Subject: Bag palletizing robot arm

Dear colleagues,

We supply and hire out bagging lines to feed, flour and fertiliser mills. We need a robot arm with its gripper that stacks filled bags on pallets. We'd take 120 a year. Hired units move from mill to mill and run two shifts in abrasive, corrosive dust, often with operators who are new to them.

It must lift two 50 kg bags at a time. They're 500 mm wide, up to 700 mm long and 100 to 200 mm thick, in paper or woven plastic. They lie end to end on our roller conveyor, 720 mm between their middles; the rollers are 50 mm across at 90 mm pitch. We need 600 bags an hour, a reach of 2,500 mm from the arm's turning axis, and stacks 1,700 mm high at that reach. Pallets and conveyor are spread over 300° round the machine. Bags stay level, and must turn 300° each way from the middle position.

The machine may take 1.1 x 1.3 m of concrete floor, cables apart, and weigh 1,800 kg at most, for our fork-lift trucks. Each site has 380 V three-phase, 12 kW, and air at 6 bar. The control cabinet is ours. Some customers have their own grippers, so the tool face must be ISO 9409-1-125-6-M10. The arm has to pass EN ISO 10218-1. If power or air fails, no bag may drop. A unit that has been unplugged and moved must start without being set up again.

Cost to make, without the cabinet, should stay under EUR 32,000. The builder is a general machine maker. Its mill doesn't hold H7 bores without gauging each one, and there's no money for tools that only pay over thousands of pieces.

Regards,
Purchasing, bagging lines

## Design

**1. What two bags ask at the end of an arm**

The payload is 100 kg, and I estimate 99 kg for the gripper. At two bags a cycle, 600 bags an hour leave 12 s. Three cases size the machine: both bags held at full reach, a swing stopped at full speed, and the moment of bags that hang ahead of the wrist.

**2. An arm on a pedestal**

A gantry that serves 300° at 2.5 m needs columns about 5 m apart, so it loses on floor space. I take an arm of 1,150 and 1,250 mm. Opened to 150°, it puts the wrist 2,318 mm from the shoulder. With 240 mm from waist to shoulder and 260 mm from wrist to flange, the reach is 2,818 mm.

At 2,500 mm the gripper's underside still clears 1,890 mm. From the floor it would clear only 1,150, so a 740 mm pedestal carries the arm. Loaded at full reach, the centre of gravity lies about 0.7 m from the waist, beyond the feet at 0.47 m. The pedestal is therefore anchored.

**3. Level bags without a fifth motor**

A motor at the wrist pivot would have to hold the forward moment of gripper and bags, 199 x 9.81 x 0.26 = 508 N m, and would pass it on to the elbow and shoulder drives. Two parallelograms do the job instead: rear link, elbow lever and front rod. They lead that moment to the turning body, past both drives, and need no further motor or cable.

**4. The elbow's motor sits at the elbow**

A push rod from the shoulder would take 79 kg off the elbow and save about 860 N m at the shoulder. But the elbow moves through 120°. With a 365 mm crank the rod would carry 3,724 / (0.365 x cos 60°) = 20 kN at both ends of travel, and it needs two more bearings and a crank. I drive the elbow directly.

**5. One motor size for three axes**

The cost aim and the hirer's spares both favour one 7.5 kW servo motor (48 N m, 119 peak) for waist, shoulder and elbow. Bought cycloidal reducers bring their own main bearings.

| Axis | Ratio | Rated / peak, N m | Speed | Needed |
|---|---|---|---|---|
| Waist | 142:1 | 3,136 / 7,840 | 126°/s | ramps |
| Shoulder | 248:1 | 9,000 / 17,500 | 73°/s | about 9,000 |
| Elbow | 162:1 | 3,724 / 9,310 | 112°/s | about 3,400 |
| Flange | 81:1 | 412 / 1,029 | 222°/s | ramps |

- Shoulder: bags and gripper take 199 x 9.81 x 2.318 = 4,525 N m. Wrist, arms and links bring my estimate to the full rating.
- Waist: I estimate 2,800 kg m² at full reach, so 7,840 / 2,800 = 2.8 rad/s², and half a turn takes at least 2.2 s.
- Flange: gripper and bags make about 38 kg m², so 412 / 38 = 11 rad/s².

**6. Ten lines through a waist that turns 330°**

A motor on the waist's axis would block the way for cables. It stands beside the axis and drives a hollow reducer through a 28-tooth pinion and a 112-tooth gear. The cable bundle is 72 mm across and passes a 78 mm liner. Clamped about 0.8 m apart, the lines twist 165° each way, a little over 200° a metre. I buy torsion cable for 360.

**7. Stops that give way first**

A swing at full speed holds ½ x 2,800 x 2.2² = 6.8 kJ. A 55 mm pin of soft S355 meets a lug on the base and bends. Polyurethane buffers end the shoulder's travel both ways, and the elbow's opening.

**8. Hollow iron arms**

Welded arms would need separate hubs, a motor housing and stress relief, all of it labour. One ductile-iron casting gives hub, beam and motor recess together. The mass limit calls for cored beams, with 10 mm walls in the lower arm and 7 in the upper. The base is grey iron.

Of the drives' pilots, those that centre a motor's gear are H7, and each is gauged. The other large reducer pilots get 0.1 mm more room, which the mill holds unaided.

**9. Lifting a dusty sack from between rollers**

Suction leaks through woven sacks, and side clamps rely on friction. Forks carry from below. Each bag has two combs of eight tines, 20 mm wide at the rollers' 90 mm pitch, and 510 mm inside.

A 63 mm air cylinder swings each fork 52°, which takes the tips 65 mm clear of the bag's side. Shut, it holds 1,870 N x 0.075 m = 140 N m, against 492 N x 0.095 m = 47 N m if half a bag and half the press's 483 N lay on the tips. A press plate travels from 245 down to 70 mm above the tines and steadies the bag.

The forks' swing arms reach in over the bag's edges. With their undersides 164 mm above the tines they would rub on a bag 200 mm thick, 36 mm too low, so they lie at 204. There the arms are 15 mm thick and 26 deep. The same 492 N on the tips gives each 492 x 0.22 / 2 = 54 N m, which is 54,000 / 1,690 = 32 MPa, and by my estimate lets the tips sink a millimetre. As the forks open, the arms pass 6 mm clear of the frame's beams.

The frame is aluminium, because each kilogram here costs the shoulder 23 N m.

**10. Hose and cable across a flange that turns 360° each way**

Rotary joints for air and 25 cores cost more and dislike dust. The two leads lie in a loop that rolls between a fixed drum and a turning tray. Its tightest bend is 51 mm, five hose diameters.

**11. Dust, failed supplies and moves**

- Lip seals and O-rings close the drives; seals and caps close the link pivots.
- Every motor has a spring brake. Bistable valves keep their position without current, and check valves hold the forks' air.
- Two cells in the base keep the encoders' turn counts when the cabinet is unplugged. They're changed one at a time through a hatch.
- Motors, reducers, bearings, cylinders, valves and connectors are bought.

**Making 120 a year**

- Base, turning body, arms, links and wrist: sand-cast with draft, then milled at the seats. Patterns pay at this volume.
- Pedestal: welded S235 tube and plate. The base's seat is milled after welding.
- Gears: turned from 42CrMo4 at 30 HRC and hobbed last, so no quench distorts them.
- Axles, pins, caps and tool flange: turned.
- Gripper plates: laser-cut; cross plates and adapter are milled where they meet the frame's sides. Beams and press bridges are sawn bar.
- Tines: bent stainless bar, welded into combs.
- Drum: sintered nylon. Tray: spun aluminium.

**Assembly and service**

1. Weld, mill, paint and anchor the pedestal.
2. Build reducer, gear, base and cable tube into the turning body; bolt the base down.
3. Fit the waist motor.
4. Screw the shoulder's reducer into the lower arm, hang the arm, then add the motor with its input gear; do the same at the elbow.
5. Fit the link bracket, axles, lever and wrist, then rear link and front rod.
6. Build the gripper on the bench and bolt it on.
7. Pull in the lines, fill with grease, and set the zeros with a gauge pin.

The waist, shoulder and elbow motors come out with their gears while the arms stay on, propped.

**Check against the brief**

- Two 50 kg bags: not shown yet. At 2,500 mm I estimate 8,200 N m of 9,000 at the shoulder, and 3,400 of 3,724 at the elbow. At the arm's full reach the estimate takes the whole 9,000, with no margin. I have to sum the real masses before release; if they ask more, the arm needs a balancer or a lighter gripper.
- Bag length and conveyor: met, 720 mm between middles. Bag width: open; 510 mm inside the forks, so only 5 mm to spare a side. Unless the buyer's conveyor guides bags that closely, the forks must be set wider.
- Bag thickness: met at 100 mm, as the press goes down to 70. Not settled at 200: the swing arms lie 204 mm above the tines, so only 4 mm to spare over the thickest bag, and on the rollers the tines must pass below it too. If it rubs, they must be made longer.
- Reach: met, 2,818 mm for 2,500. Stack: met, 1,890 mm for 1,700, at 2,500.
- Swing: met, 330° for 300. Bag turn: met, 360° each way for 300.
- 600 bags an hour over two shifts: to be tested; I estimate 8 s a cycle. The lower arm's core windows and cable entry see the highest alternating stress and need a fatigue test.
- Floor: met, 940 x 1,170 mm of 1,100 x 1,300.
- Mass: met; my sum of the parts is about 1,600 kg of 1,800. It overruns my own budget of 1,495, which must be corrected.
- 380 V, 12 kW: to be tested. Before losses, the waist at peak torque and full speed would take 7,840 x 2.2 = 17 kW, and the shoulder at its rating 9,000 x 1.27 = 11 kW. The controller, in the buyer's cabinet, must therefore hold the whole machine to 12 kW, taper the ramps and keep the axes from peaking together. That isn't in the model yet, and the cycle has to be worked out with it.
- Air at 6 bar: met; even at 5 bar, where the pressure switch stops the arm, a fork holds 117 N m against 47.
- Tool face: met; six M10 on a 125 mm circle, an 80 mm recess and a 10 mm pin.
- Dust: to be tested.
- Failed supplies, and restart after a move: provided for, to be tested. A hose that bursts between valve block and fork isn't covered; that takes a check valve at each cylinder.
- EN ISO 10218-1: to be tested. The upper arm's rise, the elbow's folding and the flange have only the controller's safe limits.
- New operators: plugs are keyed and the air valve locks; to be tried with them.
- Cost: not costed; the parts must be priced against EUR 32,000 before release. The common motor, sand castings and laser-cut plates serve it.

Two more weak spots. The waist's pin is changed after a hard stop. The shoulder's forward buffer lies beside the arm's plane, so cheek and reducer are inspected after any run into it. Whether they bear its 220 kN is still to be calculated.

design.py (build123d, millimetres) builds the pieces and their assembly, and ends with product, the parts list, where each made piece names the folder of its shop programs. Its other words: bodies: what moves as one, the first standing still; joins: how the copies of a body hold; joints: a tree, each at 0 in the pose drawn; stops: copies that meet at the end of a range; loops: pins that close a linkage; couples: gears, screws, belts and cables; cables: drawn only; order: each copy with the way it comes from, and how far; show: about six seconds of the product at work; stands: false if it is held, hung or bolted down; mounted: what a wall, door or bench holds; carries: the load of its use; yearly: how many are made in a year; spec: the ratings, loads, sizes and flows of such a product; drives: what moves each axis; tools: tool points with their payload; unit: two parts of one bought reducer or screw. Part 1 of 6:

FILE: design.py
"""Four-axis bag palletizer on its pedestal, with a two-bag fork gripper.

Waist, shoulder, elbow and flange each have a servo motor and a cycloidal reducer.
Two parallelograms (rear link, elbow lever, front rod) keep the wrist level.
"""
import math
from bisect import bisect
from collections import namedtuple
from functools import cache
from itertools import accumulate

from build123d import *


# ---------------------------------------------------------------- axes
PEDESTAL_TURN = -33  # pedestal and base, about the waist, against the arm
SHOULDER_X, SHOULDER_Z = 240, 1380
LOWER_ARM, LOWER_LEAN = 1150, 14.5  # between axes; forward from upright
UPPER_ARM, UPPER_DROP = 1250, 16.5  # between axes; below level
REAR_CRANK, REAR_ANGLE = 365, 146  # short side of the rear parallelogram
FRONT_CRANK, FRONT_ANGLE = 420, 36.5  # short side of the front parallelogram
FLANGE_X, FLANGE_DROP = 260, 130  # flange face from the wrist pivot
GRIPPER_TURN = -6
WAIST_MID = 90 + PEDESTAL_TURN  # the middle of the waist's range faces away from the connectors

# ---------------------------------------------------------------- general
DRAFT = 1.5
LEAD_IN = 1  # chamfer at the mouth of a seat
EDGE_BREAK = 0.4  # chamfer on the cut edges that a hand meets
FIT = 0.04  # a pilot's clearance, and the interference of a dowel, bush or bearing
WIDE_FIT = 0.1  # more room round the large pilots that centre no input gear (those that do are H7, and gauged); round caps, tool flange, cable tube and stop pin
JOURNAL_FIT, SEAT_FIT = 0.01, 0.02  # less interference: a small ball bearing on its journal (k5); in its seat (N7), and a locating pin's shank
PITCH = {3: 0.5, 4: 0.7, 5: 0.8, 6: 1, 8: 1.25, 10: 1.5, 12: 1.75, 16: 2, 20: 2.5}
TAP_DRILL = {3: 2.5, 4: 3.3, 5: 4.2, 6: 5, 8: 6.8, 10: 8.5, 12: 10.2, 16: 14, 20: 17.5}
CLEARANCE = {3: 3.4, 4: 4.5, 5: 5.5, 6: 6.6, 8: 9, 10: 11, 12: 13.5, 16: 17.5, 20: 22}
HEAD = {3: (5.5, 2.5), 4: (7, 3), 5: (8.5, 4), 6: (10, 5), 8: (13, 6), 10: (16, 8), 12: (18, 10), 16: (24, 14), 20: (30, 17)}  # ISO 4762: head, key
TOOLING_D = 6.8  # holes by which a casting is screwed to the machine's table
ZERO_D = 8  # at an axis's zero, a gauge pin goes through a reamed hole in each of its two links
OVERRUN = 1.5  # from the end of a range to its buffer
O_CORD, O_GROOVE_W, O_GROOVE_DEEP = 3, 4, 2.3
MAIN_RING, WRIST_RING, WAIST_RING, TUBE_RING, HUB_RING = 120, 115, 170, 105, 60  # bores of the O-rings that seal faces

# ---------------------------------------------------------------- pedestal
PED_W, PED_D, PED_H = 820, 940, 740
LEG, LEG_WALL, LEG_R = 120, 6, 10
RAIL_W, RAIL_H, RAIL_WALL, RAIL_R, LOW_RAIL_Z = 100, 80, 5, 8, 62
TOP_T, TOP_OVERHANG, TOP_HOLE = 30, 170, 300
TOP_SKIM, TOP_SEAT = 2, (-523, 345)  # the base's seat, milled across the plate after welding
FOOT, FOOT_T, FOOT_SHIFT, ANCHOR_OUT = 190, 12, 25, 92
TOP_Z = PED_H + TOP_SKIM - TOP_T
LEG_L = TOP_Z - FOOT_T
BEACON_X, BEACON_Y, BEACON_D, BEACON_FOOT, BEACON_H, BEACON_SCREW = 352, -582, 110, 55, 160, 35
AIR_UNIT_Z, AIR_UNIT_SCREW = 440, 25

# ---------------------------------------------------------------- base (z from its foot)
BASE_FOOT, BASE_FOOT_T, BASE_BOLT_SEAT = 660, 37, 35
BASE_H, NECK_R, BASE_WALL, BASE_ROOF = 260, 230, 20, 205
BOX_W, BOX_BACK, BOX_H, BOX_WALL, BOX_FRONT_WALL = 410, 520, 190, 14, 26
BLOCK_X, BLOCK_W, BLOCK_H = 360, 240, 140
STOP_LUG, STOP_ANGLE = (62, 320, 231), 15  # width, reach and height of the waist's stop; how far lug and pin lie off the middle
NECK_RIB = (26, 5)  # above the lug: width, and how far it stands out
BASE_BOLTS = [(sx * x, sy * y) for x, y in ((285, 180), (258, 285)) for sx in (1, -1) for sy in (1, -1)]
BASE_DOWELS, LOCATOR = [(0, 285), (-290, -232)], (20, 25, 12, 18)  # a round and a diamond pin, DIN 6321: head and shank
DRAIN_ANGLES, DRAIN_Z, DRAIN_R = (240, 270), 222, 60  # grease inlet and drain, which open under the waist's reducer
LIFT_HOLES, ROOF_SCREWS = [(300, 0), (-300, 0)], [(-75, -305), (-145, -305)]  # the roof's screws hold the harness plate
EARTH_R, EARTH_ANGLE = 105, 255  # the earth screw under the roof
PANEL_W, PANEL_H, PANEL_T, PANEL_Y, PANEL_Z, PANEL_RIM = 370, 134, 4, 512, 100, 18
PANEL_SCREWS = [(x, y) for x in (-176, -20, 176) for y in (-58, 58)]
SOCKET_X, SOCKET_CUT, SOCKET_SCREW = (-135, -72), (35, 86), (16, 51.5)  # heavy-duty connectors, size 16B: power, signals
UNION_M, UNION_HOLE, UNION_END = 20, 20.5, 22  # bulkhead union for 10 mm hose: thread, hole, and its ends from the plate's face
AIR_INLET, NAME_PLATE, NAME_PLATE_AT = (4, -34), (140, 56, 1), (92, 30)
BOARD_W, BOARD_H, BOARD_T, BOARD_SCREW, STANDOFF_L = 130, 88, 1.6, (60, 39), 20  # both boards
HEADER_PITCH, HEADER_PEG, HEADER_H, PLUG_H = 3, (3.94, 1.02), 17, 10  # Micro-Fit 3.0: its pegs, off its first row and across; height with its plug, and that of a JST XH
BATTERY_BOARD_AT, CELL_AT, CELL_PEGS = (92, 0), [(-26, 15.5), (-26, 33.5)], [(2.75, -6), (49.23, 6)]  # AA holders, on the side toward the hatch
LINK_HEADER, ENCODER_PLUGS = ((0, -30), 20), {"waist": (42, 3), "shoulder": (42, 26), "elbow": (-42, 3), "wrist": (-42, 26)}  # on the battery board: place and poles; places
HATCH, HATCH_AT, HATCH_COVER, HATCH_SCREWS = (76, 42), (92, -25), (104, 52, 3), [(46, 0), (-46, 0)]  # the cells are changed through it

# ---------------------------------------------------------------- bought drives, to catalogue sizes
Motor = namedtuple("Motor", "flange plate pilot pcd screw length shaft shaft_l collar key end_screw ring")
MAIN_MOTOR = Motor(180, 18, 114.3, 200, 12, 330, 42, 113, 8, (12, 8, 80), 12, MAIN_RING)
WRIST_MOTOR = Motor(130, 12, 110, 145, 8, 165, 22, 58, 6, (6, 6, 32), 6, WRIST_RING)
# along the axis from the shaft's face: the case's flange lies between flange[0] and flange[1]; first, pin: angles of the shaft's first screw and its clocking pin
Reducer = namedtuple("Reducer", "od pilot start flange length shaft shaft_pcd shaft_m shaft_n first pin case_pcd case_m case_n sleeve")
WAIST_GEAR = Reducer(440, 383, 28, (35, 65), 98, 340, 280, 16, 12, 15, 90, 412, 12, 16, 136)
SHOULDER_GEAR = Reducer(440, 383, 14, (60, 95), 195, 320, 280, 16, 18, 0, 170, 412, 12, 24, 60)
ELBOW_GEAR = Reducer(295, 252, 11, (25, 55), 140, 240, 210, 16, 12, 0, 105, 274, 10, 24, 60)  # each ring of screws holds 18.6 kN m, the reducer's momentary torque, by friction
WRIST_GEAR = Reducer(159, 133, 5, (11, 68), 83, 118, 102, 8, 12, 15, 60, 146, 6, 12, 35)
WAIST_RATIO, SHOULDER_RATIO, ELBOW_RATIO, FLANGE_RATIO = 35.6, 248, 162, 81
WALL_T, PILOT_DEEP = 48, 7  # between motor and reducer at shoulder and elbow; the seat of the reducer's shaft there
# The pilot centres a reducer's shaft and the screws carry its torque; a pin, pressed into the seat, only brings their holes in line.
CLOCK_PIN, CLOCK_OUT, CLOCK_HOLE = (8, 20), 8, 8.5  # the pin; how far it stands out; the hole that slips over it
GREASE_M, GREASE_BACK, GREASE_ANGLE = 16, 15, (0, 15)  # inlets on the motor's side of those two reducers: plug, depth behind the seat, angles
INPUT_SEAL, INPUT_SEAL_DEEP = (60, 80, 8), 22
WRIST_SEAL, WRIST_SEAL_DEEP = (35, 52, 7), 18

# ---------------------------------------------------------------- waist (z from the turning body's underside)
BODY_Z, WAIST_SEAT = 1005, 240  # the underside above the floor; the reducer's seat above the base's foot
LIP_R, LIP_Z, BODY_PARTING, SKIRT_R, SKIRT_H, LAND_R = 300, 4, 14, 265, 130, 252
DOME_R, DOME_H, CROWN_R, CROWN_H = 168, 149, 100, 173
# Both gears are 42CrMo4 at 30 HRC, hobbed last, so no quench moves their teeth. The flanks carry 390 MPa at the rated torque and 610 at the peak, and last at 650.
MODULE, PINION_TEETH, GEAR_TEETH, BACKLASH, PINION_ANGLE = 2.5, 28, 112, 0.1, 249
GEAR_Z, GEAR_W, GEAR_WEB, GEAR_BORE, GEAR_PCD = 97, 28, 15, 110, 166
GEAR_BEARING, GEAR_BEARING_Z, GEAR_FLOAT = (130, 165, 18), 129, 1  # 6826, free along its axis
CHAMBER_R, CHAMBER_H, PINION_ROOM = 152, 131, (48, 78)
BODY_WALL, SEAT_RING = 22, 76  # the gear chamber's roof; top of the ring that carries the reducer
SKIRT_ROOMS = [(216, -52, 235), (270, -44, -16)]  # above that ring, skirt and belly are cored out: radius, and from what angle to what; the cheek's heel and toe stand on solid metal
TUBE_D, TUBE_BORE, TUBE_L, TUBE_COLLAR, TUBE_SEAL, TUBE_SEAL_Z = 100, 86, 250, (120, 10), (100, 120, 12), 153
TUBE_FLANGE, TUBE_PCD = (160, 10), 134  # the ring that clamps the tube's collar and traps the lower liner
LINER = (98, 78, 14, 16)  # in both mouths of the tube: nose, bore, nose's height, spigot's length
LINER_SEAT, LINER_RIM = 90, (108, 3)  # bored in the tube; the rim between nose and spigot
# each cable's diameter and its angle round the cable tube
LANES = {"waist power": (14, 205), "shoulder power": (14, 246), "waist encoder": (8, 281), "shoulder encoder": (8, 309), "air": (10, 342),
         "signal": (9, 14), "wrist encoder": (7, 44), "elbow encoder": (8, 76), "wrist power": (9, 114), "elbow power": (14, 158)}
LANE_R, GROMMET_H, LANE_TURN = 29, 20, WAIST_MID - PEDESTAL_TURN  # the bundle is untwisted in the middle of the range
# The harness is gripped in the connector box and on the turning body, and twists between the two. Each grip is a square, flanged rubber insert in a fork, which a bar and two screws draw shut.
GROMMET_W, GROMMET_NIP, GROMMET_FLANGE, CABLE_NIP = 84, 4, (4, 4), 0.5  # across; its squeeze; a flange's reach and thickness; a hole's size under its cable's
FORK_LEG, CLAMP_BAR = 22, 20
FORK_HALF, CLAMP_SCREWS = GROMMET_W / 2 + FORK_LEG, [(s * (GROMMET_W + FORK_LEG) / 2, 0) for s in (1, -1)]
BOX_CLAMP, BODY_CLAMP, BODY_CLAMP_SCREWS = (-100, 100), (-58, 0), [(-173, 15), (-173, 85)]  # x and z in the base; x and y on the turning body
PAD, PAD_H = 186, 210
PINION_L, PINION_W, PINION_HUB = 107, 32, 58
KEEPER_D, KEEPER_T = 56, 6
CHEEK_R, CHEEK_NEAR, CHEEK_BACK, CHEEK_TOE, HEEL_R = 178, -215, 62, 318, 25
POST_X, POST_Y, POST_H, RIB_X, RIB_H = (-240, -90), (112, 152), 330, (-194, -152), 290
POST_SCREWS = [(x, z) for x in (-210, -125) for z in (215, 300)]
POST_DOWELS = [(-168, 190), (-168, 305)]  # carry the rear link's thrust
STOP_R, STOP_PIN, STOP_BOSS, STOP_ROOT = 268, (55, 62, 123), 116, 55  # the waist's stop pin: across, held and free length; its boss, across; its root above the underside
STOP_NOTCH = (234, 170)  # in lip and skirt, for the pin to bend in: from what radius, and how wide
STOP_GROOVE, SLEEVE = (51, 8, 38), (63, 28)  # for the pin's set screw: across, wide, height; its buffer, across and long
BUFFER = (80, 80, 12, 18)  # across, high, stud and its length; it takes 1.3 kJ, with 85 kN
BLOCK_BUFFER, BLOCK_PLATE, BLOCK_SCREWS = (150, 80, 90), 10, [(45, 0), (-45, 0)]  # long, wide, high; it takes 3.9 kJ, with 220 kN
# A horn behind the shoulder carries two buffers, which two lugs cast on the lower arm's hub meet.
# angle, r: where lug and buffer first touch, about their axis; y: the buffer's middle; wide, high: its sizes; way: from the buffer to the lug, round the axis
Stop = namedtuple("Stop", "angle r y wide high way")
FORWARD_STOP, BACKWARD_STOP = Stop(DRAFT - 90, 195, 167, BLOCK_BUFFER[0], BLOCK_BUFFER[2], 1), Stop(-165, 195, 132, BUFFER[0], BUFFER[1], -1)
HORN_BACK, HORN_WALL, HORN_Y = 24, 113, (85, 178, 248)  # at the parting: back of its pillar and of its wall; near side, far side of each
HORN_CORE = (54, 116, 113, 150, 212)  # the pillar is cored from the gear chamber: x and y from and to, and how high
HORN_CLEAR = SHOULDER_GEAR.shaft / 2 + 19  # from the shoulder's axis, for the cutter of the reducer's seat
LUG_FACE, LUG_RIB = (80, 32, 12), (36, 205, 44)  # a lug's face: wide, thick, root radius; the rib behind it: thick, radius, degrees round the hub
SHOULDER_ZERO = (204, -131)  # through the horn: radius and angle

# ---------------------------------------------------------------- arms (y across the arm's plane
LEAN_RANGE, OPEN_RANGE = (-40, 85), (30, 150)  # of the lower arm, and between the two arms
SHOULDER_FACE, ELBOW_FACE = -165, -125  # the reducers' shaft faces
CHEEK_FAR = SHOULDER_FACE + PILOT_DEEP
HUB_R, HUB_BACK, HUB_WALL = 225, 70, 22
HUB_BEAD = (220, 32, 60)  # inside the beam, it backs the threads for the reducer's case: radius; from the hub's face to its end, and to where it runs out
BOSS_R, BOSS_NEAR, BOSS_RECESS = 160, -225, 130
ELBOW_SUNK = (26, 17)  # counterbores under the elbow's motor, for the screws of the reducer's shaft
LOWER_WALL, UPPER_WALL = 10, 7
# along the arm, near side, far side, front, back, fullness, parting
LOWER_ROWS = [(0, -62, 58, -206, 120, 7, 0), (130, -62, 58, -197, 85, 7, 0), (230, -62, 58, -190, 60, 7, 0), (330, -66, 56, -184, 50, 7, 0),
              (560, -133, -12, -174, 48, 7, 0), (780, -197, -86, -162, 56, 7, 0), (990, -217, -126, -146, 88, 7, 0), (1150, -217, -129, -138, 138, 7, 0)]
OVAL, OVAL_AT = (120, 74), (625, -60)
CABLE_ENTRY, CABLE_ENTRY_AT, ENTRY_PAD = (102, 64), (300, -70), (168, 100, 62)  # the window, across and along the arm; its place; its pad, and that pad's y
ENTRY_GRIP, ENTRY_SCREWS = 44, [(70, 0), (-70, 0)]  # a third fork grips the harness there: its insert along the arm
CORE_WINDOWS, CORE_WINDOW = [(330, -5), (600, -86), (860, -157)], (45, 45)  # round, in the middle of the front face
CORE_FACE = (-181, -168, -153)  # where their covers lie
CORE_BEAD = (130, 60, 17)  # inside round each, it leads the beam's twist past the window: across at the cover and at its crest, and high
UPPER_HUB_R, UPPER_HALF, UPPER_FLOOR, WRIST_BOSS_R = 155, 70, 40, 66
# along the arm, underside, top, far side, near side, fullness, parting
UPPER_ROWS = [(0, -138, 142, -60, 60, 7, 0), (120, -112, 172, -62, 62, 7, 0), (230, -72, 182, -62, 62, 7, 0), (400, -30, 168, -60, 60, 7, 0),
              (700, -3, 142, -55, 55, 7, 0), (970, -8, 120, -50, 50, 7, 0), (1140, -44, 96, -48, 48, 7, 0), (1322, -70, 74, -48, 48, 7, 0)]
UPPER_NOSE = (72, "z")
UPPER_WINDOWS, UPPER_WINDOW = [(300, 62), (790, 66), (1110, 34)], (110, 54)  # in the far side
UPPER_WINDOW_FACE = (-60, -52, -47)  # where their covers lie
CLAMP_BOSS = (36, 62)  # across and height of the bosses opposite the two outer windows
# The elbow opens until a tail on the upper arm's hub meets a buffer on a post of the lower arm; the levelling linkage carries none of this.
ELBOW_STOP = Stop(143.5, 230, -25, BUFFER[0], BUFFER[1], -1)  # its angle counts from the lower arm's length toward its back
ELBOW_POST, TAIL = (80, 108, 56, -156), (26, 32)  # the post: wide, high, high at its root, and how far it is solid into the beam; the tail: thick at its tip, and degrees round the hub
GATE_BOSS = ((545, 70), 44, 60)  # on the far side: place, across, height
ZERO_BOSS = (30, 115)  # across, and from the elbow: it lies behind the lever's front arm when the upper arm is level

# ---------------------------------------------------------------- levelling linkage
PIN_FACE, LEVER_BACK, LEVER_T, PIN_BOSS_R, LEVER_HUB_R = 148, 180, 26, 43, 78
LEVER_MID = (PIN_FACE + LEVER_BACK) / 2
LEVER_ROOT, LEVER_TIP = 56, 27  # half widths
# a double-row taper roller bearing on a stub; start and eye are measured from the face that carries the stub
Pivot = namedtuple("Pivot", "bore od width start eye seal nut pitch cap cap_pcd cap_m cap_n")
ROD_PIVOT = Pivot(35, 68, 48, 14, (3, 66), (45, 62, 8), (52, 8), 1.5, (96, 6, 12), 83, 5, 3)
MAIN_PIVOT = Pivot(60, 110, 66, 33, (21, 110), (80, 100, 10), (80, 11), 2, (148, 8, 14), 130, 6, 4)
AXLE_FLANGE, AXLE_PCD, AXLE_PILOT, PIN_SHANK = (128, 18), 104, (50, 10), 30
AXLE_BORE = (30, 100)  # lightens it, from the pilot's end: across, and where it ends
EYE_R, CAP_NIP = 51, 0.3  # a cap's spigot meets the bearing so far before its flange meets the eye
LINK_ROWS = [(0, -32, 40, -22, 22, 5, 0), (110, 2, 76, -23, 23, 5, 0), (270, 38, 116, -24, 24, 5, 0), (500, 74, 160, -25, 25, 5, 0),
             (680, 68, 152, -25, 25, 5, 0), (920, 18, 92, -24, 24, 5, 0), (1150, -34, 34, -22, 22, 5, 0)]
ROD_ROWS = [(0, -34, 34, -20, 20, 3, 0), (150, -27, 27, -17, 17, 3, 0), (1100, -27, 27, -17, 17, 3, 0), (1250, -34, 34, -20, 20, 3, 0)]
# x from the waist, z from the turning body's underside, corner radius
BRACKET = [(-95, 598, 20), (-170, 510, 150), (-248, 335, 30), (-338, 236, 22), (-255, 150, 20), (-92, 170, 20), (-70, 400, 200), (-38, 570, 20)]
BRACKET_SLIT, LIFT_EYE = [(-178, 350, 8), (-112, 350, 8), (-112, 500, 8)], ((-292, 236), 24)
WRIST_TOP, WRIST_BOTTOM, WRIST_NOSE_R, WRIST_STEP = 20, -40, 88, 86
TOOL_FLANGE = (160, 25, 125, 80, 8)  # ISO 9409-1-125-6-M10: across, thick, bolt circle, recess, its depth
FLANGE_ZERO_R = 97
WRIST_CLAMP, WRIST_CLAMP_BOSS = ((195, -10), 25), (32, 100)  # the conduit's last clamp: place and heading; its boss, across and high
FEED_BRACKET, FEED_BRACKET_AT, FEED_BRACKET_SCREWS = (62, 54, 108), (-12, -18), [(22, 12), (48, 12)]  # foot, wing, height; z and y on the deck's front
FEED_TAB, FEED_TAB_CLAMP = (14, -56), (38, -40)  # the bracket's foot runs on down to a clamp: the tab's inner corner; the clamp's screw
FEED_CLAMP, FEED_LANES = (44, 24, 20), {"air": -12, "signal": 12}  # a twin clamp: long, wide, high; its bores, from its screw
FEED_SLANT = 60  # from upright: the clamp on the wrist aims hose and cable round into the drum
FEED_OUT, FEED_H = 31, {"air": 88, "signal": 50}  # where the gripper's hose and cable plug into it

# ---------------------------------------------------------------- gripper (z from the top of the adapter plate)
ADAPTER_L, ADAPTER_T, ADAPTER_SEAT = 260, 20, 4
BEAM_L, BEAM_H, BEAM_T, BEAM_Y, BEAM_Z = 1270, 60, 20, 205, -165  # BEAM_Y: its inner face
YOKE_T = 10
YOKE = [(165, -132, 10), (215, -197, 10), (372, -197, 10), (372, -62, 20), (318, 0, 20)]  # one half
YOKE_WINDOWS = [[(45, -26, 6), (170, -26, 6), (170, -68, 6), (45, -68, 6)], [(250, -22, 6), (308, -22, 6), (350, -70, 6), (250, -50, 6)]]
YOKE_SCREW_X, ADAPTER_SCREWS, BEAM_SCREW_Z = 228, (-105, -35, 35, 105), 16
FRAME_PIN, ADAPTER_PINS = 6, (-70, 70)  # spring pins locate every plate of the frame, and take its shear
SECTION_X, CROSS_X, CROSS_T = 360, 220, 20  # a bag's middle; cross plates from there
SHAFT_Y, SHAFT_Z, SHAFT_AF, SHAFT_BEARING = 150, -226, 22, (20, 42, 12)  # 6004
ARM_X, LEVER_X, PLATE_T, HUB_D = 190, 88, 15, 52
FORK_LEVER, FORK_LEVER_LEAN, FORK_STROKE, CLEVIS_PIN, CLEVIS_R = 85, 25, 75, 12, 14
BUSH_D = 14
ANCHOR_L, ANCHOR_H, ANCHOR_DISC = 35, 44, (66, 8)
TINES, TINE_PITCH, TINE_W, TINE_T, TINE_R = 8, 90, 20, 10, 20
TINE_Y, TINE_TOP, TINE_BOTTOM, TINE_TIP = 105, -122, -292, -95  # from the rocking shaft; TINE_Y: its inner face, for a bag 500 wide
BAR_L, BAR_H, BAR_T, BAR_Z = 670, 25, 8, (-136, -214)
PRESS_BODY, PRESS_TOP, PRESS_STROKE, PRESS_SCREW_Y = (48, 112, 220), -25, 175, 25  # holds bags from 70 thick
PRESS_L, PRESS_W, PRESS_T, PRESS_LIP, PRESS_Z = 280, 220, 3, 24, -260
VALVE_X, VALVE_SCREW_Y = 105, 60
# Hose and cable lie round the flange in a loop that rolls between a drum on the wrist and the rim of a tray on the gripper.
TRAY_R, TRAY_H, TRAY_T, TRAY_CORNER, TRAY_HOLE = 222, 28, 1.5, 5, 230  # inside radius, height, thickness, inside corner; the hole under the drum
TRAY_SCREWS = [(90, 90), (-90, 90), (90, -90)]  # close round the drum, where the loop passes above their heads
TRAY_CLAMP, TRAY_SLOT_AT, TRAY_SLOT = (-112, -160), (-15, -158), (90, 44)  # the fourth screw holds the second twin clamp; the way down
DRUM_R, DRUM_WALL, DRUM_Z = 84, 2, 4.5  # its sleeve round the tool flange; its underside
DRUM_FIN_R, DRUM_FIN_T, DRUM_PLAY = 118, 1.5, 1  # three fins make a groove for each lead, two layers deep; a lead's play in it
RAMP_OFFSET, RAMP_CREST, RAMP_END, RAMP_NOSE = 12, 55, -25, 1.5  # an eccentric wall lifts the first layer over the leads' way in: off the axis; angles from forward; radius at its end
DRUM_LEDGE, DRUM_COLLAR, DRUM_SLITS = (148, 3), 16, (6, 3)  # under the reducer's case: bore, thickness; height round the case; count and width
CLIP_BAND, CLIP_LOCK, CLIP_HEAD, CLIP_ANGLE = (9, 0.7), (10, 18, 12), (7, 6), 135  # the collar's worm-drive clip
SWITCHES = [*(f"fork {k} {end}" for k in (3, 4) for end in ("open", "shut")), *(f"press {n} {end}" for n in (2, 1) for end in ("up", "down")), "air", *(f"fork {k} {end}" for k in (1, 2) for end in ("open", "shut"))]
SIGNAL_HEADER, VALVE_PLUGS, SWITCH_PLUGS = ((0, 28), 24), [(40, 28), (-40, 28)], {name: (9 * (k - 6), -30) for k, name in enumerate(SWITCHES)}  # on the valve board
REED = (6, 5, 25)  # a reed switch at each end of every cylinder
JUNCTION, JUNCTION_AT, JUNCTION_SCREW = (160, 120, 50), (-457, -128), (65, -30)  # between the yoke's end and the swing arm that rises beside it

UP, DOWN, NEAR, FAR, RIGHT, LEFT = (0, 0, 1), (0, 0, -1), (0, -1, 0), (0, 1, 0), (1, 0, 0), (-1, 0, 0)
ON = (Align.CENTER, Align.CENTER, Align.MIN)


# ================================================================ features
def polar(r, angle):
    return r * math.cos(math.radians(angle)), r * math.sin(math.radians(angle))


def circle_of(count, across, first=0):
    return [polar(across / 2, first + 360 * k / count) for k in range(count)]


def corners(x, y):
    return [(x, y), (-x, y), (-x, -y), (x, -y)]


def face_at(origin, out=UP, x=None):
    """A face of a piece: its origin, and the way out of the metal."""
    return Plane(origin=origin, x_dir=x or (FAR if out in (RIGHT, LEFT) else RIGHT), z_dir=out)


def half_section(profile):
    return Face(Wire.make_polygon([(r, 0, z) for r, z in profile]))


def turned(profile, plane=Plane.XY):
    """A body of revolution about the plane's normal, from (radius, height) points."""
    return plane * Solid.revolve(half_section(profile), 360, Axis.Z)


def outline(points, plane=Plane.XY):
    """A flat shape from (x, y, corner radius) points."""
    spots, ends = [Vector(p[0], p[1]) for p in points], []
    for k, p in enumerate(spots):
        a, b, r = (spots[k - 1] - p).normalized(), (spots[(k + 1) % len(spots)] - p).normalized(), points[k][2]
        half = math.radians(a.get_angle(b)) / 2
        ends.append((p + a * (r / math.tan(half)), p + (a + b).normalized() * (r / math.sin(half) - r), p + b * (r / math.tan(half))))
    edges = []
    for k, arc in enumerate(ends):
        if (arc[0] - ends[k - 1][2]).length > 1e-6:
            edges.append(Edge.make_line(ends[k - 1][2], arc[0]))
        if points[k][2]:
            edges.append(Edge.make_three_point_arc(*arc))
    shape = Face(Wire(edges))
    return plane * (shape if shape.normal_at().Z > 0 else -shape)


def oblong(x0, x1, y0, y1, r, plane=Plane.XY):
    return outline([(x0, y0, r), (x1, y0, r), (x1, y1, r), (x0, y1, r)], plane)


def oval(spot, size, plane=Plane.XY):
    return oblong(spot[0] - size[0] / 2, spot[0] + size[0] / 2, spot[1] - size[1] / 2, spot[1] + size[1] / 2, min(size) / 2, plane)


def drafted(shape, height, edge=0, draft=DRAFT):
    """A flat shape drawn up with draft, its top edge rounded."""
    with BuildPart() as block:
        extrude(shape, height, taper=draft)
        if edge:
            fillet(block.faces().sort_by(Axis((0, 0, 0), shape.normal_at()))[-1].edges(), edge)
    return block.part


def cast_plate(points, thickness, plane, edge=4, draft=4):
    """A plate with draft to both sides of the parting plane."""
    half = drafted(outline(points), thickness / 2, edge, draft)
    return plane * half.fuse(half.mirror(Plane.XY)).solid()


def cast_boss(r, low, parting, high, plane=Plane.XY):
    """A round boss with draft to both sides of the parting."""
    slope = math.tan(math.radians(DRAFT))
    return turned([(0, low), (r - (parting - low) * slope, low), (r, parting), (r - (high - parting) * slope, high), (0, high)], plane)


Drilling = namedtuple("Drilling", "at along d depth tap thread ream", defaults=(0, 0, 0))


def plain(plane, spots, d, depth):
    return [Drilling(tuple(plane.from_local_coords(s)), tuple(-plane.z_dir), d, depth) for s in spots]


def reamed(plane, spots, d, depth):
    return [h._replace(ream=d) for h in plain(plane, spots, d, depth)]


def tapped(plane, spots, m, thread):
    """Threads are drawn plain at their major diameter; the drill goes three pitches deeper."""
    return [h._replace(tap=m, thread=thread) for h in plain(plane, spots, TAP_DRILL[m], thread + math.ceil(3 * PITCH[m]))]


def drill(holes):
    """Takes drilled, reamed and tapped holes out of the piece that is being built."""
    tools = []
    for h in holes:
        r = h.d / 2
        mouth = [(h.tap / 2, -4), (h.tap / 2, h.thread), (r, h.thread)] if h.tap else [(r, -4)]
        tools.append(turned([(0, -4), *mouth, (r, h.depth), (0, h.depth + 0.6 * r)], Plane(origin=h.at, z_dir=h.along)))
    add(tools, mode=Mode.SUBTRACT)


def threads(holes):
    return [{"male": False, "d": h.tap, "pitch": PITCH[h.tap], "from": list(h.at), "to": list(Vector(h.at) + Vector(h.along) * h.thread)} for h in holes if h.tap]


# steps: (diameter, depth under the plane), widest first; depth 0 is a spot face; over: how far the cut reaches above the plane
Seat = namedtuple("Seat", "plane spot steps over", defaults=(4,))


def led_in(seat, k):
    """Whether step k of a seat has a chamfer at its mouth."""
    d, depth = seat.steps[k]
    return depth > 0 and d > 30 and (k == 0 or seat.steps[k - 1][0] - d >= 16)


def bore(seats):
    """Takes machined seats out of the piece that is being built."""
    for seat in seats:
        profile, top = [(0, seat.over)], seat.over
        for k, (d, depth) in enumerate(seat.steps):
            r, mouth = d / 2, min(top, 0)
            profile += [(r + LEAD_IN, top)] * (led_in(seat, k) and top > 0)
            profile += [(r + LEAD_IN, mouth), (r, mouth - LEAD_IN)] if led_in(seat, k) else [(r, top)]
            profile.append((r, -depth))
            top = -depth
        add(turned([*profile, (0, top)], seat.plane.shift_origin(seat.plane.from_local_coords(seat.spot))), mode=Mode.SUBTRACT)


def o_ring_groove(ring, plane):
    r, w = (ring + O_CORD) / 2, O_GROOVE_W / 2
    add(turned([(r - w, 1), (r - w, -O_GROOVE_DEEP), (r + w, -O_GROOVE_DEEP), (r + w, 1)], plane), mode=Mode.SUBTRACT)


def faces_in(part, *planes):
    """The flat faces of a piece that lie in these planes."""
    return [face for plane in planes for face in part.faces().filter_by(GeomType.PLANE)
            if face.normal_at().dot(plane.z_dir) > 0.9999 and abs(plane.to_local_coords(face.center()).Z) < 0.001]


def windows_of(face):
    return [wire for wire in face.inner_wires() if len(wire.edges()) > 1]


def rims(part, *planes):
    """The edges round those faces and their windows."""
    return ShapeList(edge for face in faces_in(part, *planes) for wire in (face.outer_wire(), *windows_of(face)) for edge in wire.edges())


def motor_holes(motor, plane):
    return tapped(plane, circle_of(4, motor.pcd, 45), motor.screw, 2 * motor.screw)


def shaft_spots(gear):
    return circle_of(gear.shaft_n, gear.shaft_pcd, gear.first)


def clock_spot(gear):
    return polar(gear.shaft_pcd / 2, gear.pin)


def clock_hole(gear, floor):
    """For the pin, in the seat of a reducer's shaft."""
    return reamed(floor, [clock_spot(gear)], CLOCK_PIN[0] - SEAT_FIT, CLOCK_PIN[1] - CLOCK_OUT + 1)


def grease_way(mouth, depth):
    return [h._replace(depth=depth) for h in tapped(mouth, [(0, 0)], GREASE_M, GREASE_M)]


def rim_face(x, y, z, r, angle):
    """On the rim of a boss that lies along y."""
    (u, v), (du, dv) = polar(r, angle), polar(1, angle)
    return face_at((x + u, y, z + v), (du, 0, dv), FAR)


def case_spots(gear):
    return circle_of(gear.case_n, gear.case_pcd, 180 / gear.case_n)


def cap_spots(pivot):
    return circle_of(pivot.cap_n, pivot.cap_pcd, 0 if pivot.cap_n % 2 else 45)


def pivot_steps(pivot):
    """The bore for a pivot's bearing and seal, from the face under its cap."""
    return [(pivot.od - FIT, pivot.eye[1] - pivot.start), (pivot.seal[1], pivot.eye[1] - pivot.eye[0] + 4)]


# ================================================================ sculpted bodies
def section(x, y0, y1, z0, z1, n, mid, slope, side):
    """The outline across X at x: y0 to y1 wide at height mid, z0 to z1 high. n: 2 an ellipse, 3 full, 6 nearly square; (above, below) if they differ. Both halves lean in from mid by slope, the draft."""
    y, half, edges = (y0 + y1) / 2, (y1 - y0) / 2, []
    for high, power in zip((z1 - mid, z0 - mid), n if isinstance(n, tuple) else (n, n)):
        if abs(high) < 1e-6:
            edges.append(Edge.make_line((x, y1, mid), (x, y0, mid)))
            continue
        lean = min(slope * abs(high), 0.6 * half)
        turns = [k * math.pi / 400 for k in range(401)]
        rise = [abs(math.sin(t)) ** (2 / power) if 0 < k < 400 else 0 for k, t in enumerate(turns)]
        fine = [Vector(x, y + (half - lean * r) * math.copysign(abs(math.cos(t)) ** (2 / power), math.cos(t)), mid + high * r) for t, r in zip(turns, rise)]
        run = [0, *accumulate((b - a).length for a, b in zip(fine, fine[1:]))]
        spots = [(bisect(run, s := run[-1] * k / 12) - 1, s) for k in range(1, 12)]
        points = [fine[0], *(fine[i] + (fine[i + 1] - fine[i]) * ((s - run[i]) / (run[i + 1] - run[i])) for i, s in spots), fine[-1]]
        ways = [Vector(0, -lean, way * high).normalized() * (run[-1] / 12) for way in (1, -1)]
        edges.append(Edge.make_spline(points, ways, parameters=list(range(13)), scale=False))
    return Wire([edges[side < 0], Edge.make_line((x, y0, mid), (x, y1, mid))] if side else edges)


def rounded(s, depth, how):
    """Rows that close the end s over depth: a "dome", a barrel about "y" or "z" (which narrows at its tip, for draft), or "flat" with an edge of that radius."""
    x, y0, y1, z0, z1, n, mid = s
    y, out = (y0 + y1) / 2, []
    for f in (0.12, 0.2, 0.3, 0.4, 0.5, 0.6, 0.7, 0.8, 0.87, 0.93, 0.97, 0.99, 1):
        fy, fz = {"dome": (f, f), "y": (1, f), "z": (f, 1 - (1 - f) ** 4 * 1.3), "flat": (1, 1)}[how]
        edge = abs(depth) * (1 - f) * (how == "flat")
        out.append((x + depth * (1 - math.sqrt(1 - f * f)), y + (y0 - y) * fy + edge, y + (y1 - y) * fy - edge, mid + (z0 - mid) * fz + edge, mid + (z1 - mid) * fz - edge, n, mid))
    return out


def even(rows):
    """Rows at even steps, on curves that pass through the given ones and never overshoot them: a loft through uneven sections bulges."""
    flat = [(*r[:5], *(r[5] if isinstance(r[5], tuple) else (r[5], r[5])), r[6]) for r in rows]
    steps = [math.hypot(b[0] - a[0], max(abs(v - u) for u, v in zip(a[1:5], b[1:5]))) for a, b in zip(flat, flat[1:])]
    rates = [[(v - u) / h for u, v in zip(a, b)] for a, b, h in zip(flat, flat[1:], steps)]
    slopes = [rates[0], *([2 * p * q / (p + q) if p * q > 0 else 0 for p, q in zip(a, b)] for a, b in zip(rates, rates[1:])), rates[-1]]
    out, count = [], min(max(round(sum(steps) / 15), 20), 40)
    for i in range(count):
        s, k = i * sum(steps) / (count - 1), 0
        while k < len(steps) - 1 and s > steps[k]:
            s, k = s - steps[k], k + 1
        t, h = s / steps[k], steps[k]
        r = [(1 + 2 * t) * (1 - t) ** 2 * a + t * (1 - t) ** 2 * h * p + t * t * (3 - 2 * t) * b + t * t * (t - 1) * h * q for a, b, p, q in zip(flat[k], flat[k + 1], slopes[k], slopes[k + 1])]
        out.append((*r[:5], (r[5], r[6]), r[7]))
    return out


def laid(rows, wall, start, end, past):
    rows = [(*r[:5], r[5] if len(r) > 5 else 2.5, r[6] if len(r) > 6 else (r[3] + r[4]) / 2) for r in rows]
    if wall:
        slope = lambda k, i: (rows[min(k + 1, len(rows) - 1)][i] - rows[max(k - 1, 0)][i]) / (rows[min(k + 1, len(rows) - 1)][0] - rows[max(k - 1, 0)][0])
        rows = [(r[0], *(r[i] + wall * math.hypot(1, slope(k, i)) * (1 if i % 2 else -1) for i in range(1, 5)), *r[5:]) for k, r in enumerate(rows)]
    for way, how in ((1, start), (-1, end)):
        first, rest = (rows[0], rows[1:]) if way > 0 else (rows[-1], rows[-2::-1])
        first = (first[0] + way * (wall if how else -past * bool(wall)), *first[1:])
        rows = ((rounded(first, way * max(how[0] - wall, 1), how[1]) if how else [first]) + rest)[::way]
    return even(rows)


def body(rows, wall=0.0, start=None, end=None, side=0, past=1.0, draft=1.5, at=Plane.XY):
    """A smooth solid along X through rows (x, y0, y1, z0, z1, n, mid); n and mid may be left off; mid = z0 (a flat bottom) is for solid bodies with square or dome ends only.
    start, end: (depth, "dome", "y", "z" or "flat") closes that end inside the first or last x, round or with an edge radius, and the next row lies further in than depth; None cuts it square and leaves it open.
    With wall: the room inside, which runs past an open end. side: 1 or -1 gives only what lies above or below mid; a room then reaches 1 past it, so that a half shell is the one less the other. at: where X, Y and Z lie."""
    rows = [(*r[:6], r[6] - side * bool(wall)) for r in laid(rows, wall, start, end, past)]
    near = [(rows[max(k - 1, 0)], rows[min(k + 1, len(rows) - 1)]) for k in range(len(rows))]
    steep = [min(math.hypot(1, max(abs(b[1] - a[1]), abs(b[2] - a[2])) / (b[0] - a[0])), 4) for a, b in near]
    return Solid.make_loft([at * section(*r, math.tan(math.radians(draft)) * s, side) for r, s in zip(rows, steep)])


# ================================================================ pedestal
LEG_HOLES = tapped(face_at((0, -LEG / 2, AIR_UNIT_Z - FOOT_T), NEAR), [(AIR_UNIT_SCREW, 0), (-AIR_UNIT_SCREW, 0)], 6, LEG_WALL + 3)
RAIL_VENT = plain(face_at((0, 0, -RAIL_H / 2), DOWN), [(0, 0)], 6, RAIL_WALL + 2)
FOOT_HOLES = [(ANCHOR_OUT - FOOT_SHIFT, -FOOT_SHIFT), (-FOOT_SHIFT, ANCHOR_OUT - FOOT_SHIFT)]
TOP_UNDER, TOP_FACE, TOP_SEAT_FACE = face_at((0, 0, 0), DOWN), face_at((0, 0, TOP_T)), face_at((0, 0, TOP_T - TOP_SKIM))
BEACONS = [(BEACON_X, BEACON_Y), (-BEACON_X, BEACON_Y)]
TOP_TOOLING = [(x, (PED_D - LEG) / 2) for x in (200, -200)]
TOP_HOLES = (plain(TOP_FACE, TOP_TOOLING, TOOLING_D, TOP_T + 2) + plain(TOP_FACE, [(x + s * BEACON_SCREW, y) for x, y in BEACONS for s in (1, -1)], CLEARANCE[5], TOP_T + 2)
             + plain(TOP_FACE, BEACONS, 12, TOP_T + 2))
TOP_SEAT_HOLES = tapped(TOP_SEAT_FACE, BASE_BOLTS, 20, TOP_T + 4) + reamed(TOP_SEAT_FACE, BASE_DOWELS, LOCATOR[2] - SEAT_FIT, TOP_T + 2)


@cache
def make_leg():
    with BuildPart() as leg:
        with BuildSketch():
            RectangleRounded(LEG, LEG, LEG_R)
            RectangleRounded(LEG - 2 * LEG_WALL, LEG - 2 * LEG_WALL, LEG_R - LEG_WALL, mode=Mode.SUBTRACT)
        extrude(amount=LEG_L)
        drill(LEG_HOLES)
    return leg.part


def rail(length):
    with BuildPart() as tube:
        with BuildSketch(Plane.YZ):
            RectangleRounded(RAIL_W, RAIL_H, RAIL_R)
            RectangleRounded(RAIL_W - 2 * RAIL_WALL, RAIL_H - 2 * RAIL_WALL, RAIL_R - RAIL_WALL, mode=Mode.SUBTRACT)
        extrude(amount=length / 2, both=True)
        drill(RAIL_VENT)
    return tube.part


@cache
def make_end_rail():
    return rail(PED_W - 2 * LEG)


@cache
def make_side_rail():
    return rail(PED_D - 2 * LEG)


@cache
def foot_plate_sketch():
    with BuildSketch() as flat:
        RectangleRounded(FOOT, FOOT, 10)
        with Locations(*FOOT_HOLES):
            Circle(9, mode=Mode.SUBTRACT)
    return flat.sketch


@cache
def make_foot_plate():
    with BuildPart() as plate:
        extrude(foot_plate_sketch(), FOOT_T)
    return plate.part


@cache
def top_plate_sketch():
    with BuildSketch() as flat:
        add(oblong(-PED_W / 2, PED_W / 2, -PED_D / 2 - TOP_OVERHANG, PED_D / 2, LEG_R))
        Circle(TOP_HOLE / 2, mode=Mode.SUBTRACT)
    return flat.sketch


@cache
def make_top_plate():
    with BuildPart() as plate:
        extrude(top_plate_sketch(), TOP_T)
        extrude(oblong(-PED_W, PED_W, *TOP_SEAT, 0, TOP_SEAT_FACE), TOP_SKIM, mode=Mode.SUBTRACT)
        chamfer(rims(plate.part, TOP_UNDER, TOP_FACE) + rims(plate.part, TOP_SEAT_FACE).filter_by(Axis.Y), EDGE_BREAK)
        drill(TOP_HOLES + TOP_SEAT_HOLES)
    return plate.part


# ================================================================ base
BASE_TOP, BASE_UNDER_ROOF, PANEL = face_at((0, 0, BASE_H)), face_at((0, 0, BASE_ROOF), DOWN), face_at((0, -PANEL_Y, PANEL_Z), NEAR)
BASE_SEATS = [Seat(BASE_TOP, (0, 0), [(WAIST_GEAR.shaft + WIDE_FIT, BASE_H - WAIST_SEAT), (TUBE_D, BASE_H - BASE_ROOF + 4)]),
              *(Seat(face_at((0, 0, BASE_BOLT_SEAT)), spot, [(40, 0)]) for spot in BASE_BOLTS)]
BASE_ROOF_SEAT, BASE_FLOOR = Seat(BASE_UNDER_ROOF, (0, 0), [(320, 0)]), face_at((0, 0, WAIST_SEAT))
LUG_AT, NECK_SLOPE = Plane.XY.rotated((0, 0, STOP_ANGLE - 90)), 6 / (BASE_H - BASE_FOOT_T - 20)
DRAINS = [face_at((*polar(NECK_R + NECK_SLOPE * (BASE_H - DRAIN_Z), a), DRAIN_Z), (*polar(1, a), 0), UP) for a in DRAIN_ANGLES]
WAIST_ZERO_R = LIP_R - 14
EARTH_FACE = face_at((*polar(EARTH_R, EARTH_ANGLE), BASE_ROOF), DOWN, (*polar(1, EARTH_ANGLE - 45), 0))  # the lead passes between two screws
BASE_HOLES = (plain(face_at((0, 0, BASE_BOLT_SEAT)), BASE_BOLTS, CLEARANCE[20], BASE_BOLT_SEAT + 2) + reamed(face_at((0, 0, BASE_FOOT_T)), BASE_DOWELS, LOCATOR[0], BASE_FOOT_T + 4)
              + plain(BASE_FLOOR, shaft_spots(WAIST_GEAR), CLEARANCE[16], WAIST_SEAT - BASE_ROOF + 2) + tapped(BASE_UNDER_ROOF, circle_of(4, TUBE_PCD, 45), 8, 18)
              + tapped(face_at((0, 0, BLOCK_H)), LIFT_HOLES, 16, BASE_WALL + 5) + plain(face_at((0, 0, BOX_H)), ROOF_SCREWS, CLEARANCE[8], BOX_WALL + 3) + tapped(PANEL, PANEL_SCREWS, 5, 10)
              + tapped(EARTH_FACE, [(0, 0)], 6, 13) + clock_hole(WAIST_GEAR, BASE_FLOOR) + reamed(LUG_AT.offset(STOP_LUG[2]), [(WAIST_ZERO_R, 0)], ZERO_D, 16)
              + [h for mouth in DRAINS for h in grease_way(mouth, NECK_R - DRAIN_R)] + plain(BASE_FLOOR, [polar(DRAIN_R, a) for a in DRAIN_ANGLES], 10, WAIST_SEAT - DRAIN_Z))

@cache
def base_skin():
    with BuildPart() as skin:
        add(drafted(oblong(-BASE_FOOT / 2, BASE_FOOT / 2, -BASE_FOOT / 2, BASE_FOOT / 2, 40), BASE_FOOT_T, 5))
        revolve(half_section([(0, 0), (NECK_R + 22, 0), (NECK_R + 20, BASE_FOOT_T + 2), (NECK_R + 6, BASE_FOOT_T + 20), (NECK_R, BASE_H), (0, BASE_H)]), Axis.Z)
        add(drafted(oblong(-BOX_W / 2, BOX_W / 2, -BOX_BACK, 0, 18), BOX_H, 10))  # connector box
        add(drafted(oblong(-BLOCK_X, BLOCK_X, -BLOCK_W / 2, BLOCK_W / 2, 18), BLOCK_H, 10))  # lifting blocks
        add(drafted(oblong(NECK_R - 30, STOP_LUG[1], -STOP_LUG[0] / 2, STOP_LUG[0] / 2, 8, LUG_AT.offset(BOX_H - 5)), STOP_LUG[2] - BOX_H + 5, 3))
        add(drafted(oblong(NECK_R - 20, NECK_R + NECK_RIB[1] + 2, -NECK_RIB[0] / 2, NECK_RIB[0] / 2, 5, LUG_AT.offset(STOP_LUG[2] - 5)), BASE_H - STOP_LUG[2] + 2, 3))
    return skin.part


@cache
def base_room():
    """The hollow, open below."""
    below = Plane.XY.offset(-10)
    with BuildPart() as room:
        revolve(half_section([(0, -10), (NECK_R - 12, -10), (NECK_R - BASE_WALL, BASE_ROOF - 20), (NECK_R - BASE_WALL - 17, BASE_ROOF - 3), (0, BASE_ROOF - 3)]), Axis.Z)
        add(drafted(oblong(-BOX_W / 2 + BOX_WALL + 8, BOX_W / 2 - BOX_WALL - 8, -BOX_BACK + BOX_FRONT_WALL, -60, 14, below), BOX_H - BOX_WALL + 10, 8))
        add(drafted(oblong(-BLOCK_X + BASE_WALL, BLOCK_X - BASE_WALL, -BLOCK_W / 2 + BASE_WALL, BLOCK_W / 2 - BASE_WALL, 14, below), BLOCK_H - BASE_WALL + 10, 8))
        extrude(oblong(NECK_R - BASE_WALL + 4, STOP_LUG[1] + 8, -STOP_LUG[0] / 2, STOP_LUG[0] / 2, 10, LUG_AT.offset(BOX_H - BOX_WALL - 16)), 20, taper=-20, mode=Mode.SUBTRACT)  # pad under the stop
    return room.part


@cache
def base_window():
    """The connector plate's recess, and the opening behind it."""
    w, h = PANEL_W / 2, PANEL_H / 2
    with BuildPart() as window:
        extrude(oblong(-w - 2, w + 2, -h - 2, h + 2, 8, PANEL), 20)
        extrude(oblong(-w + PANEL_RIM, w - PANEL_RIM, -h + PANEL_RIM, h - PANEL_RIM, 8, PANEL), -BOX_FRONT_WALL - 6)
    return window.part


@cache
def make_base():
    with BuildPart() as base:
        add(base_skin())
        add([base_room(), base_window()], mode=Mode.SUBTRACT)
        bore([*BASE_SEATS, BASE_ROOF_SEAT])
        o_ring_groove(WAIST_RING, BASE_FLOOR)
        o_ring_groove(TUBE_RING, BASE_UNDER_ROOF)
        drill(BASE_HOLES)
    return base.part


PANEL_FACE = face_at((0, 0, PANEL_T))
BOARD_SPOTS = corners(*BOARD_SCREW)
SOCKET_SPOTS = [(x + u, v) for x in SOCKET_X for u, v in corners(*SOCKET_SCREW)]
STANDOFF_SPOTS = [(BATTERY_BOARD_AT[0] + u, BATTERY_BOARD_AT[1] + v) for u, v in BOARD_SPOTS]
PANEL_HOLES = tapped(PANEL_FACE, SOCKET_SPOTS + [(HATCH_AT[0] + u, HATCH_AT[1] + v) for u, v in HATCH_SCREWS], 4, PANEL_T + 2) + tapped(PANEL_FACE, STANDOFF_SPOTS, 3, PANEL_T + 2)


@cache
def connector_plate_sketch():
    with BuildSketch() as flat:
        RectangleRounded(PANEL_W, PANEL_H, 6)
        with Locations(*PANEL_SCREWS):
            Circle(CLEARANCE[5] / 2, mode=Mode.SUBTRACT)
        with Locations(AIR_INLET):
            Circle(UNION_HOLE / 2, mode=Mode.SUBTRACT)
        with Locations(*[(x, 0) for x in SOCKET_X]):
            RectangleRounded(*SOCKET_CUT, 2, mode=Mode.SUBTRACT)
        with Locations(HATCH_AT):
            RectangleRounded(*HATCH, 5, mode=Mode.SUBTRACT)
    return flat.sketch


@cache
def make_connector_plate():
    with BuildPart() as plate:
        extrude(connector_plate_sketch(), PANEL_T)
        chamfer(rims(plate.part, PANEL_FACE), EDGE_BREAK)
        drill(PANEL_HOLES)
    return plate.part


@cache
def battery_cover_sketch():
    with BuildSketch() as flat:
        RectangleRounded(*HATCH_COVER[:2], 5)
        with Locations(*HATCH_SCREWS):
            Circle(CLEARANCE[4] / 2, mode=Mode.SUBTRACT)
    return flat.sketch


@cache
def make_battery_cover():
    """Shuts the hatch under the name plate."""
    with BuildPart() as cover:
        extrude(battery_cover_sketch(), HATCH_COVER[2])
    return cover.part


@cache
def make_name_plate():
    with BuildPart() as plate:
        with BuildSketch():
            RectangleRounded(*NAME_PLATE[:2], 3)
        extrude(amount=NAME_PLATE[2])
    return plate.part


def fork_notch(deep=GROMMET_W, at=(0, 0)):
    """A fork's corners from one leg's end to the other's, round an insert at that place; it opens toward +y."""
    half = [(FORK_HALF, deep / 2, 0), (GROMMET_W / 2, deep / 2, 0), (GROMMET_W / 2, -deep / 2, 4)]
    return [(at[0] + x, at[1] + y, r) for x, y, r in half + [(-x, y, r) for x, y, r in half[::-1]]]


def fork_ends(deep=GROMMET_W, at=(0, 0)):
    """The plane on which the clamp bar lies."""
    return face_at((at[0], at[1] + deep / 2, GROMMET_H / 2), FAR)


def fork_holes(*fork):
    return tapped(fork_ends(*fork), CLAMP_SCREWS, 8, 18)


CLAMP_BAR_HOLES = plain(face_at((0, 0, CLAMP_BAR)), CLAMP_SCREWS, CLEARANCE[8], CLAMP_BAR + 1)


@cache
def make_clamp_bar():
    """Shuts a fork, and squeezes its insert onto the cables."""
    return flat_bar(2 * FORK_HALF, GROMMET_H, CLAMP_BAR, CLAMP_BAR_HOLES)


BOX_HOLDER_TOP = BOX_CLAMP[1] - BOX_H + BOX_WALL
BOX_HOLDER_HOLES = fork_holes() + tapped(face_at((0, BOX_HOLDER_TOP, GROMMET_H / 2), NEAR), [(x - BOX_CLAMP[0], 0) for x, _ in ROOF_SCREWS], 8, 18)


@cache
def harness_plate_sketch():
    """Hangs, legs down, from the two screws in the connector box's roof."""
    return outline([(-FORK_HALF, BOX_HOLDER_TOP, 4), (FORK_HALF, BOX_HOLDER_TOP, 4), *fork_notch()])


@cache
def make_harness_plate():
    with BuildPart() as plate:
        extrude(harness_plate_sketch(), GROMMET_H)
        drill(BOX_HOLDER_HOLES)
    return plate.part


def header_origin(spot, poles):
    """Pin 1 of a two-row header that is centred on that spot."""
    return spot[0] - HEADER_PITCH * (poles / 2 - 1) / 2, spot[1] + HEADER_PITCH / 2


def bare_board(header, pegs=()):
    (x, y), poles = header_origin(*header), header[1]
    with BuildPart() as board:
        with BuildSketch():
            Rectangle(BOARD_W, BOARD_H)
            with Locations(*BOARD_SPOTS):
                Circle(1.6, mode=Mode.SUBTRACT)
            with Locations(*[(x + HEADER_PITCH * k, y - HEADER_PEG[0]) for k in (-1, poles / 2)]):
                Circle(HEADER_PEG[1] / 2, mode=Mode.SUBTRACT)
            for spot in pegs:
                with Locations(spot):
                    Circle(1.32, mode=Mode.SUBTRACT)
        extrude(amount=BOARD_T)
    return board.part


@cache
def make_battery_board():
    """The four encoder cables plug into it, and its two 3.6 V cells keep their turn counts with the cabinet unplugged."""
    return bare_board(LINK_HEADER, [(x + u, y + v) for x, y in CELL_AT for u, v in CELL_PEGS])


@cache
def make_valve_board():
    """Spreads the gripper's signal cable to eight valve coils and thirteen switches; a fitter reads its lamps with the lid off."""
    return bare_board(SIGNAL_HEADER)


# ================================================================ waist
PINION_AT = polar(MODULE * (PINION_TEETH + GEAR_TEETH) / 2, PINION_ANGLE)
SHOULDER_H = SHOULDER_Z - BODY_Z
CASE_SEAT = PED_H + WAIST_SEAT + WAIST_GEAR.flange[1] - BODY_Z
BODY_UNDER, BODY_PAD, POST_FACE = face_at((0, 0, 0), DOWN), face_at((*PINION_AT, PAD_H)), face_at((0, PIN_FACE, 0), FAR, LEFT)
CHEEK_OUT, CHEEK_IN = face_at((SHOULDER_X, SHOULDER_FACE - WALL_T, SHOULDER_H), NEAR, DOWN), face_at((SHOULDER_X, CHEEK_FAR, SHOULDER_H), FAR, DOWN)
MOTOR_STEPS = [(MAIN_MOTOR.pilot, 5), (INPUT_SEAL[1], INPUT_SEAL_DEEP), (INPUT_SEAL[1] - 10, WALL_T + PILOT_DEEP + 1)]
WAIST_SEATS = [Seat(BODY_UNDER, (0, 0), [(WAIST_GEAR.od + 4, CASE_SEAT), (WAIST_GEAR.pilot + WIDE_FIT, SEAT_RING + 5)]),
               Seat(face_at((0, 0, CHAMBER_H), DOWN), (0, 0), [(GEAR_BEARING[1] + FIT, GEAR_BEARING_Z + GEAR_BEARING[2] + GEAR_FLOAT - CHAMBER_H), (GEAR_BEARING[1] - 10, TUBE_SEAL_Z - 2 - CHAMBER_H),
                                                               (TUBE_SEAL[1], TUBE_SEAL_Z + TUBE_SEAL[2] - CHAMBER_H), (TUBE_D + 4, CROWN_H + 2 - CHAMBER_H)], 1)]
PAD_SEAT = Seat(BODY_PAD, (0, 0), [(MAIN_MOTOR.pilot, 5)])
CHEEK_SEATS = [Seat(CHEEK_OUT, (0, 0), [(SHOULDER_GEAR.shaft, 0), *MOTOR_STEPS], 10), Seat(CHEEK_IN, (0, 0), [(SHOULDER_GEAR.shaft, PILOT_DEEP)], 1)]
CHEEK_FLOOR = CHEEK_IN.offset(-PILOT_DEEP)
POST_PAD = (POST_X[0] - 10, POST_X[1] + 10, SKIRT_H + 15, POST_H + 10)  # milled for the link bracket
BODY_TOOLING = [polar(LIP_R - 14, a) for a in (40, 70, 100, 130, 170, 212)]
STOP_AT = polar(STOP_R, STOP_ANGLE)
STOP_SEAT = Seat(face_at((*STOP_AT, STOP_ROOT), DOWN), (0, 0), [STOP_PIN[:2]])
STOP_PLANE = Plane.XY.rotated((0, 0, STOP_ANGLE))
STOP_GRUB = face_at((*polar(STOP_R + STOP_GROOVE[0] / 2, STOP_ANGLE), STOP_ROOT + STOP_GROOVE[2]), (*polar(1, STOP_ANGLE), 0), UP)  # where the set screw's point bears
WAIST_PLUGS = [face_at((*polar(125, 100), DOME_H))]  # the grease that goes in at the base comes out here
SHOULDER_INLET = rim_face(SHOULDER_X, SHOULDER_FACE - GREASE_BACK, SHOULDER_H, CHEEK_R - 1, GREASE_ANGLE[0])


def buffer_seat(stop, x, z):
    """Where a stop's buffer sits, for an axis through (x, z) along y."""
    (u, v), (du, dv) = polar(stop.r, stop.angle), polar(stop.way, stop.angle + 90)
    return face_at((x + u - stop.high * du, stop.y, z + v - stop.high * dv), (du, 0, dv), FAR)


FORWARD_SEAT, BACKWARD_SEAT = (buffer_seat(stop, SHOULDER_X, SHOULDER_H) for stop in (FORWARD_STOP, BACKWARD_STOP))
BODY_HOLES = (tapped(face_at((0, 0, CASE_SEAT), DOWN), case_spots(WAIST_GEAR), 12, 24) + tapped(STOP_GRUB.offset((STOP_BOSS - STOP_GROOVE[0]) / 2), [(0, 0)], 6, (STOP_BOSS - STOP_GROOVE[0]) / 2)
              + motor_holes(MAIN_MOTOR, BODY_PAD) + motor_holes(MAIN_MOTOR, CHEEK_OUT) + plain(CHEEK_OUT, shaft_spots(SHOULDER_GEAR), CLEARANCE[16], WALL_T + 2) + clock_hole(SHOULDER_GEAR, CHEEK_FLOOR)
              + tapped(POST_FACE, [(-x, z) for x, z in POST_SCREWS], 16, 46) + reamed(POST_FACE, [(-x, z) for x, z in POST_DOWELS], LOCATOR[2] - SEAT_FIT, LOCATOR[3] + 4)
              + [h for plug in WAIST_PLUGS for h in tapped(plug, [(0, 0)], 10, DOME_H - CHAMBER_H + 4)] + grease_way(SHOULDER_INLET, CHEEK_R - INPUT_SEAL[0] / 2)
              + tapped(FORWARD_SEAT, BLOCK_SCREWS, 10, 18) + tapped(BACKWARD_SEAT, [(0, 0)], BUFFER[2], BUFFER[3] + 3) + tapped(face_at((0, 0, RIB_H)), BODY_CLAMP_SCREWS, 8, 18)
              + reamed(face_at((0, 0, LIP_Z), DOWN), [polar(WAIST_ZERO_R, 180 - STOP_ANGLE)], ZERO_D, 30)
              + reamed(face_at((SHOULDER_X, HORN_Y[1] - 3, SHOULDER_H), FAR), [polar(SHOULDER_ZERO[0], -SHOULDER_ZERO[1])], ZERO_D, HORN_Y[1] - HORN_Y[0] - 3))
BODY_TOOLING_HOLES = plain(face_at((0, 0, LIP_Z), DOWN, RIGHT), [(x, -y) for x, y in BODY_TOOLING], TOOLING_D, 40)
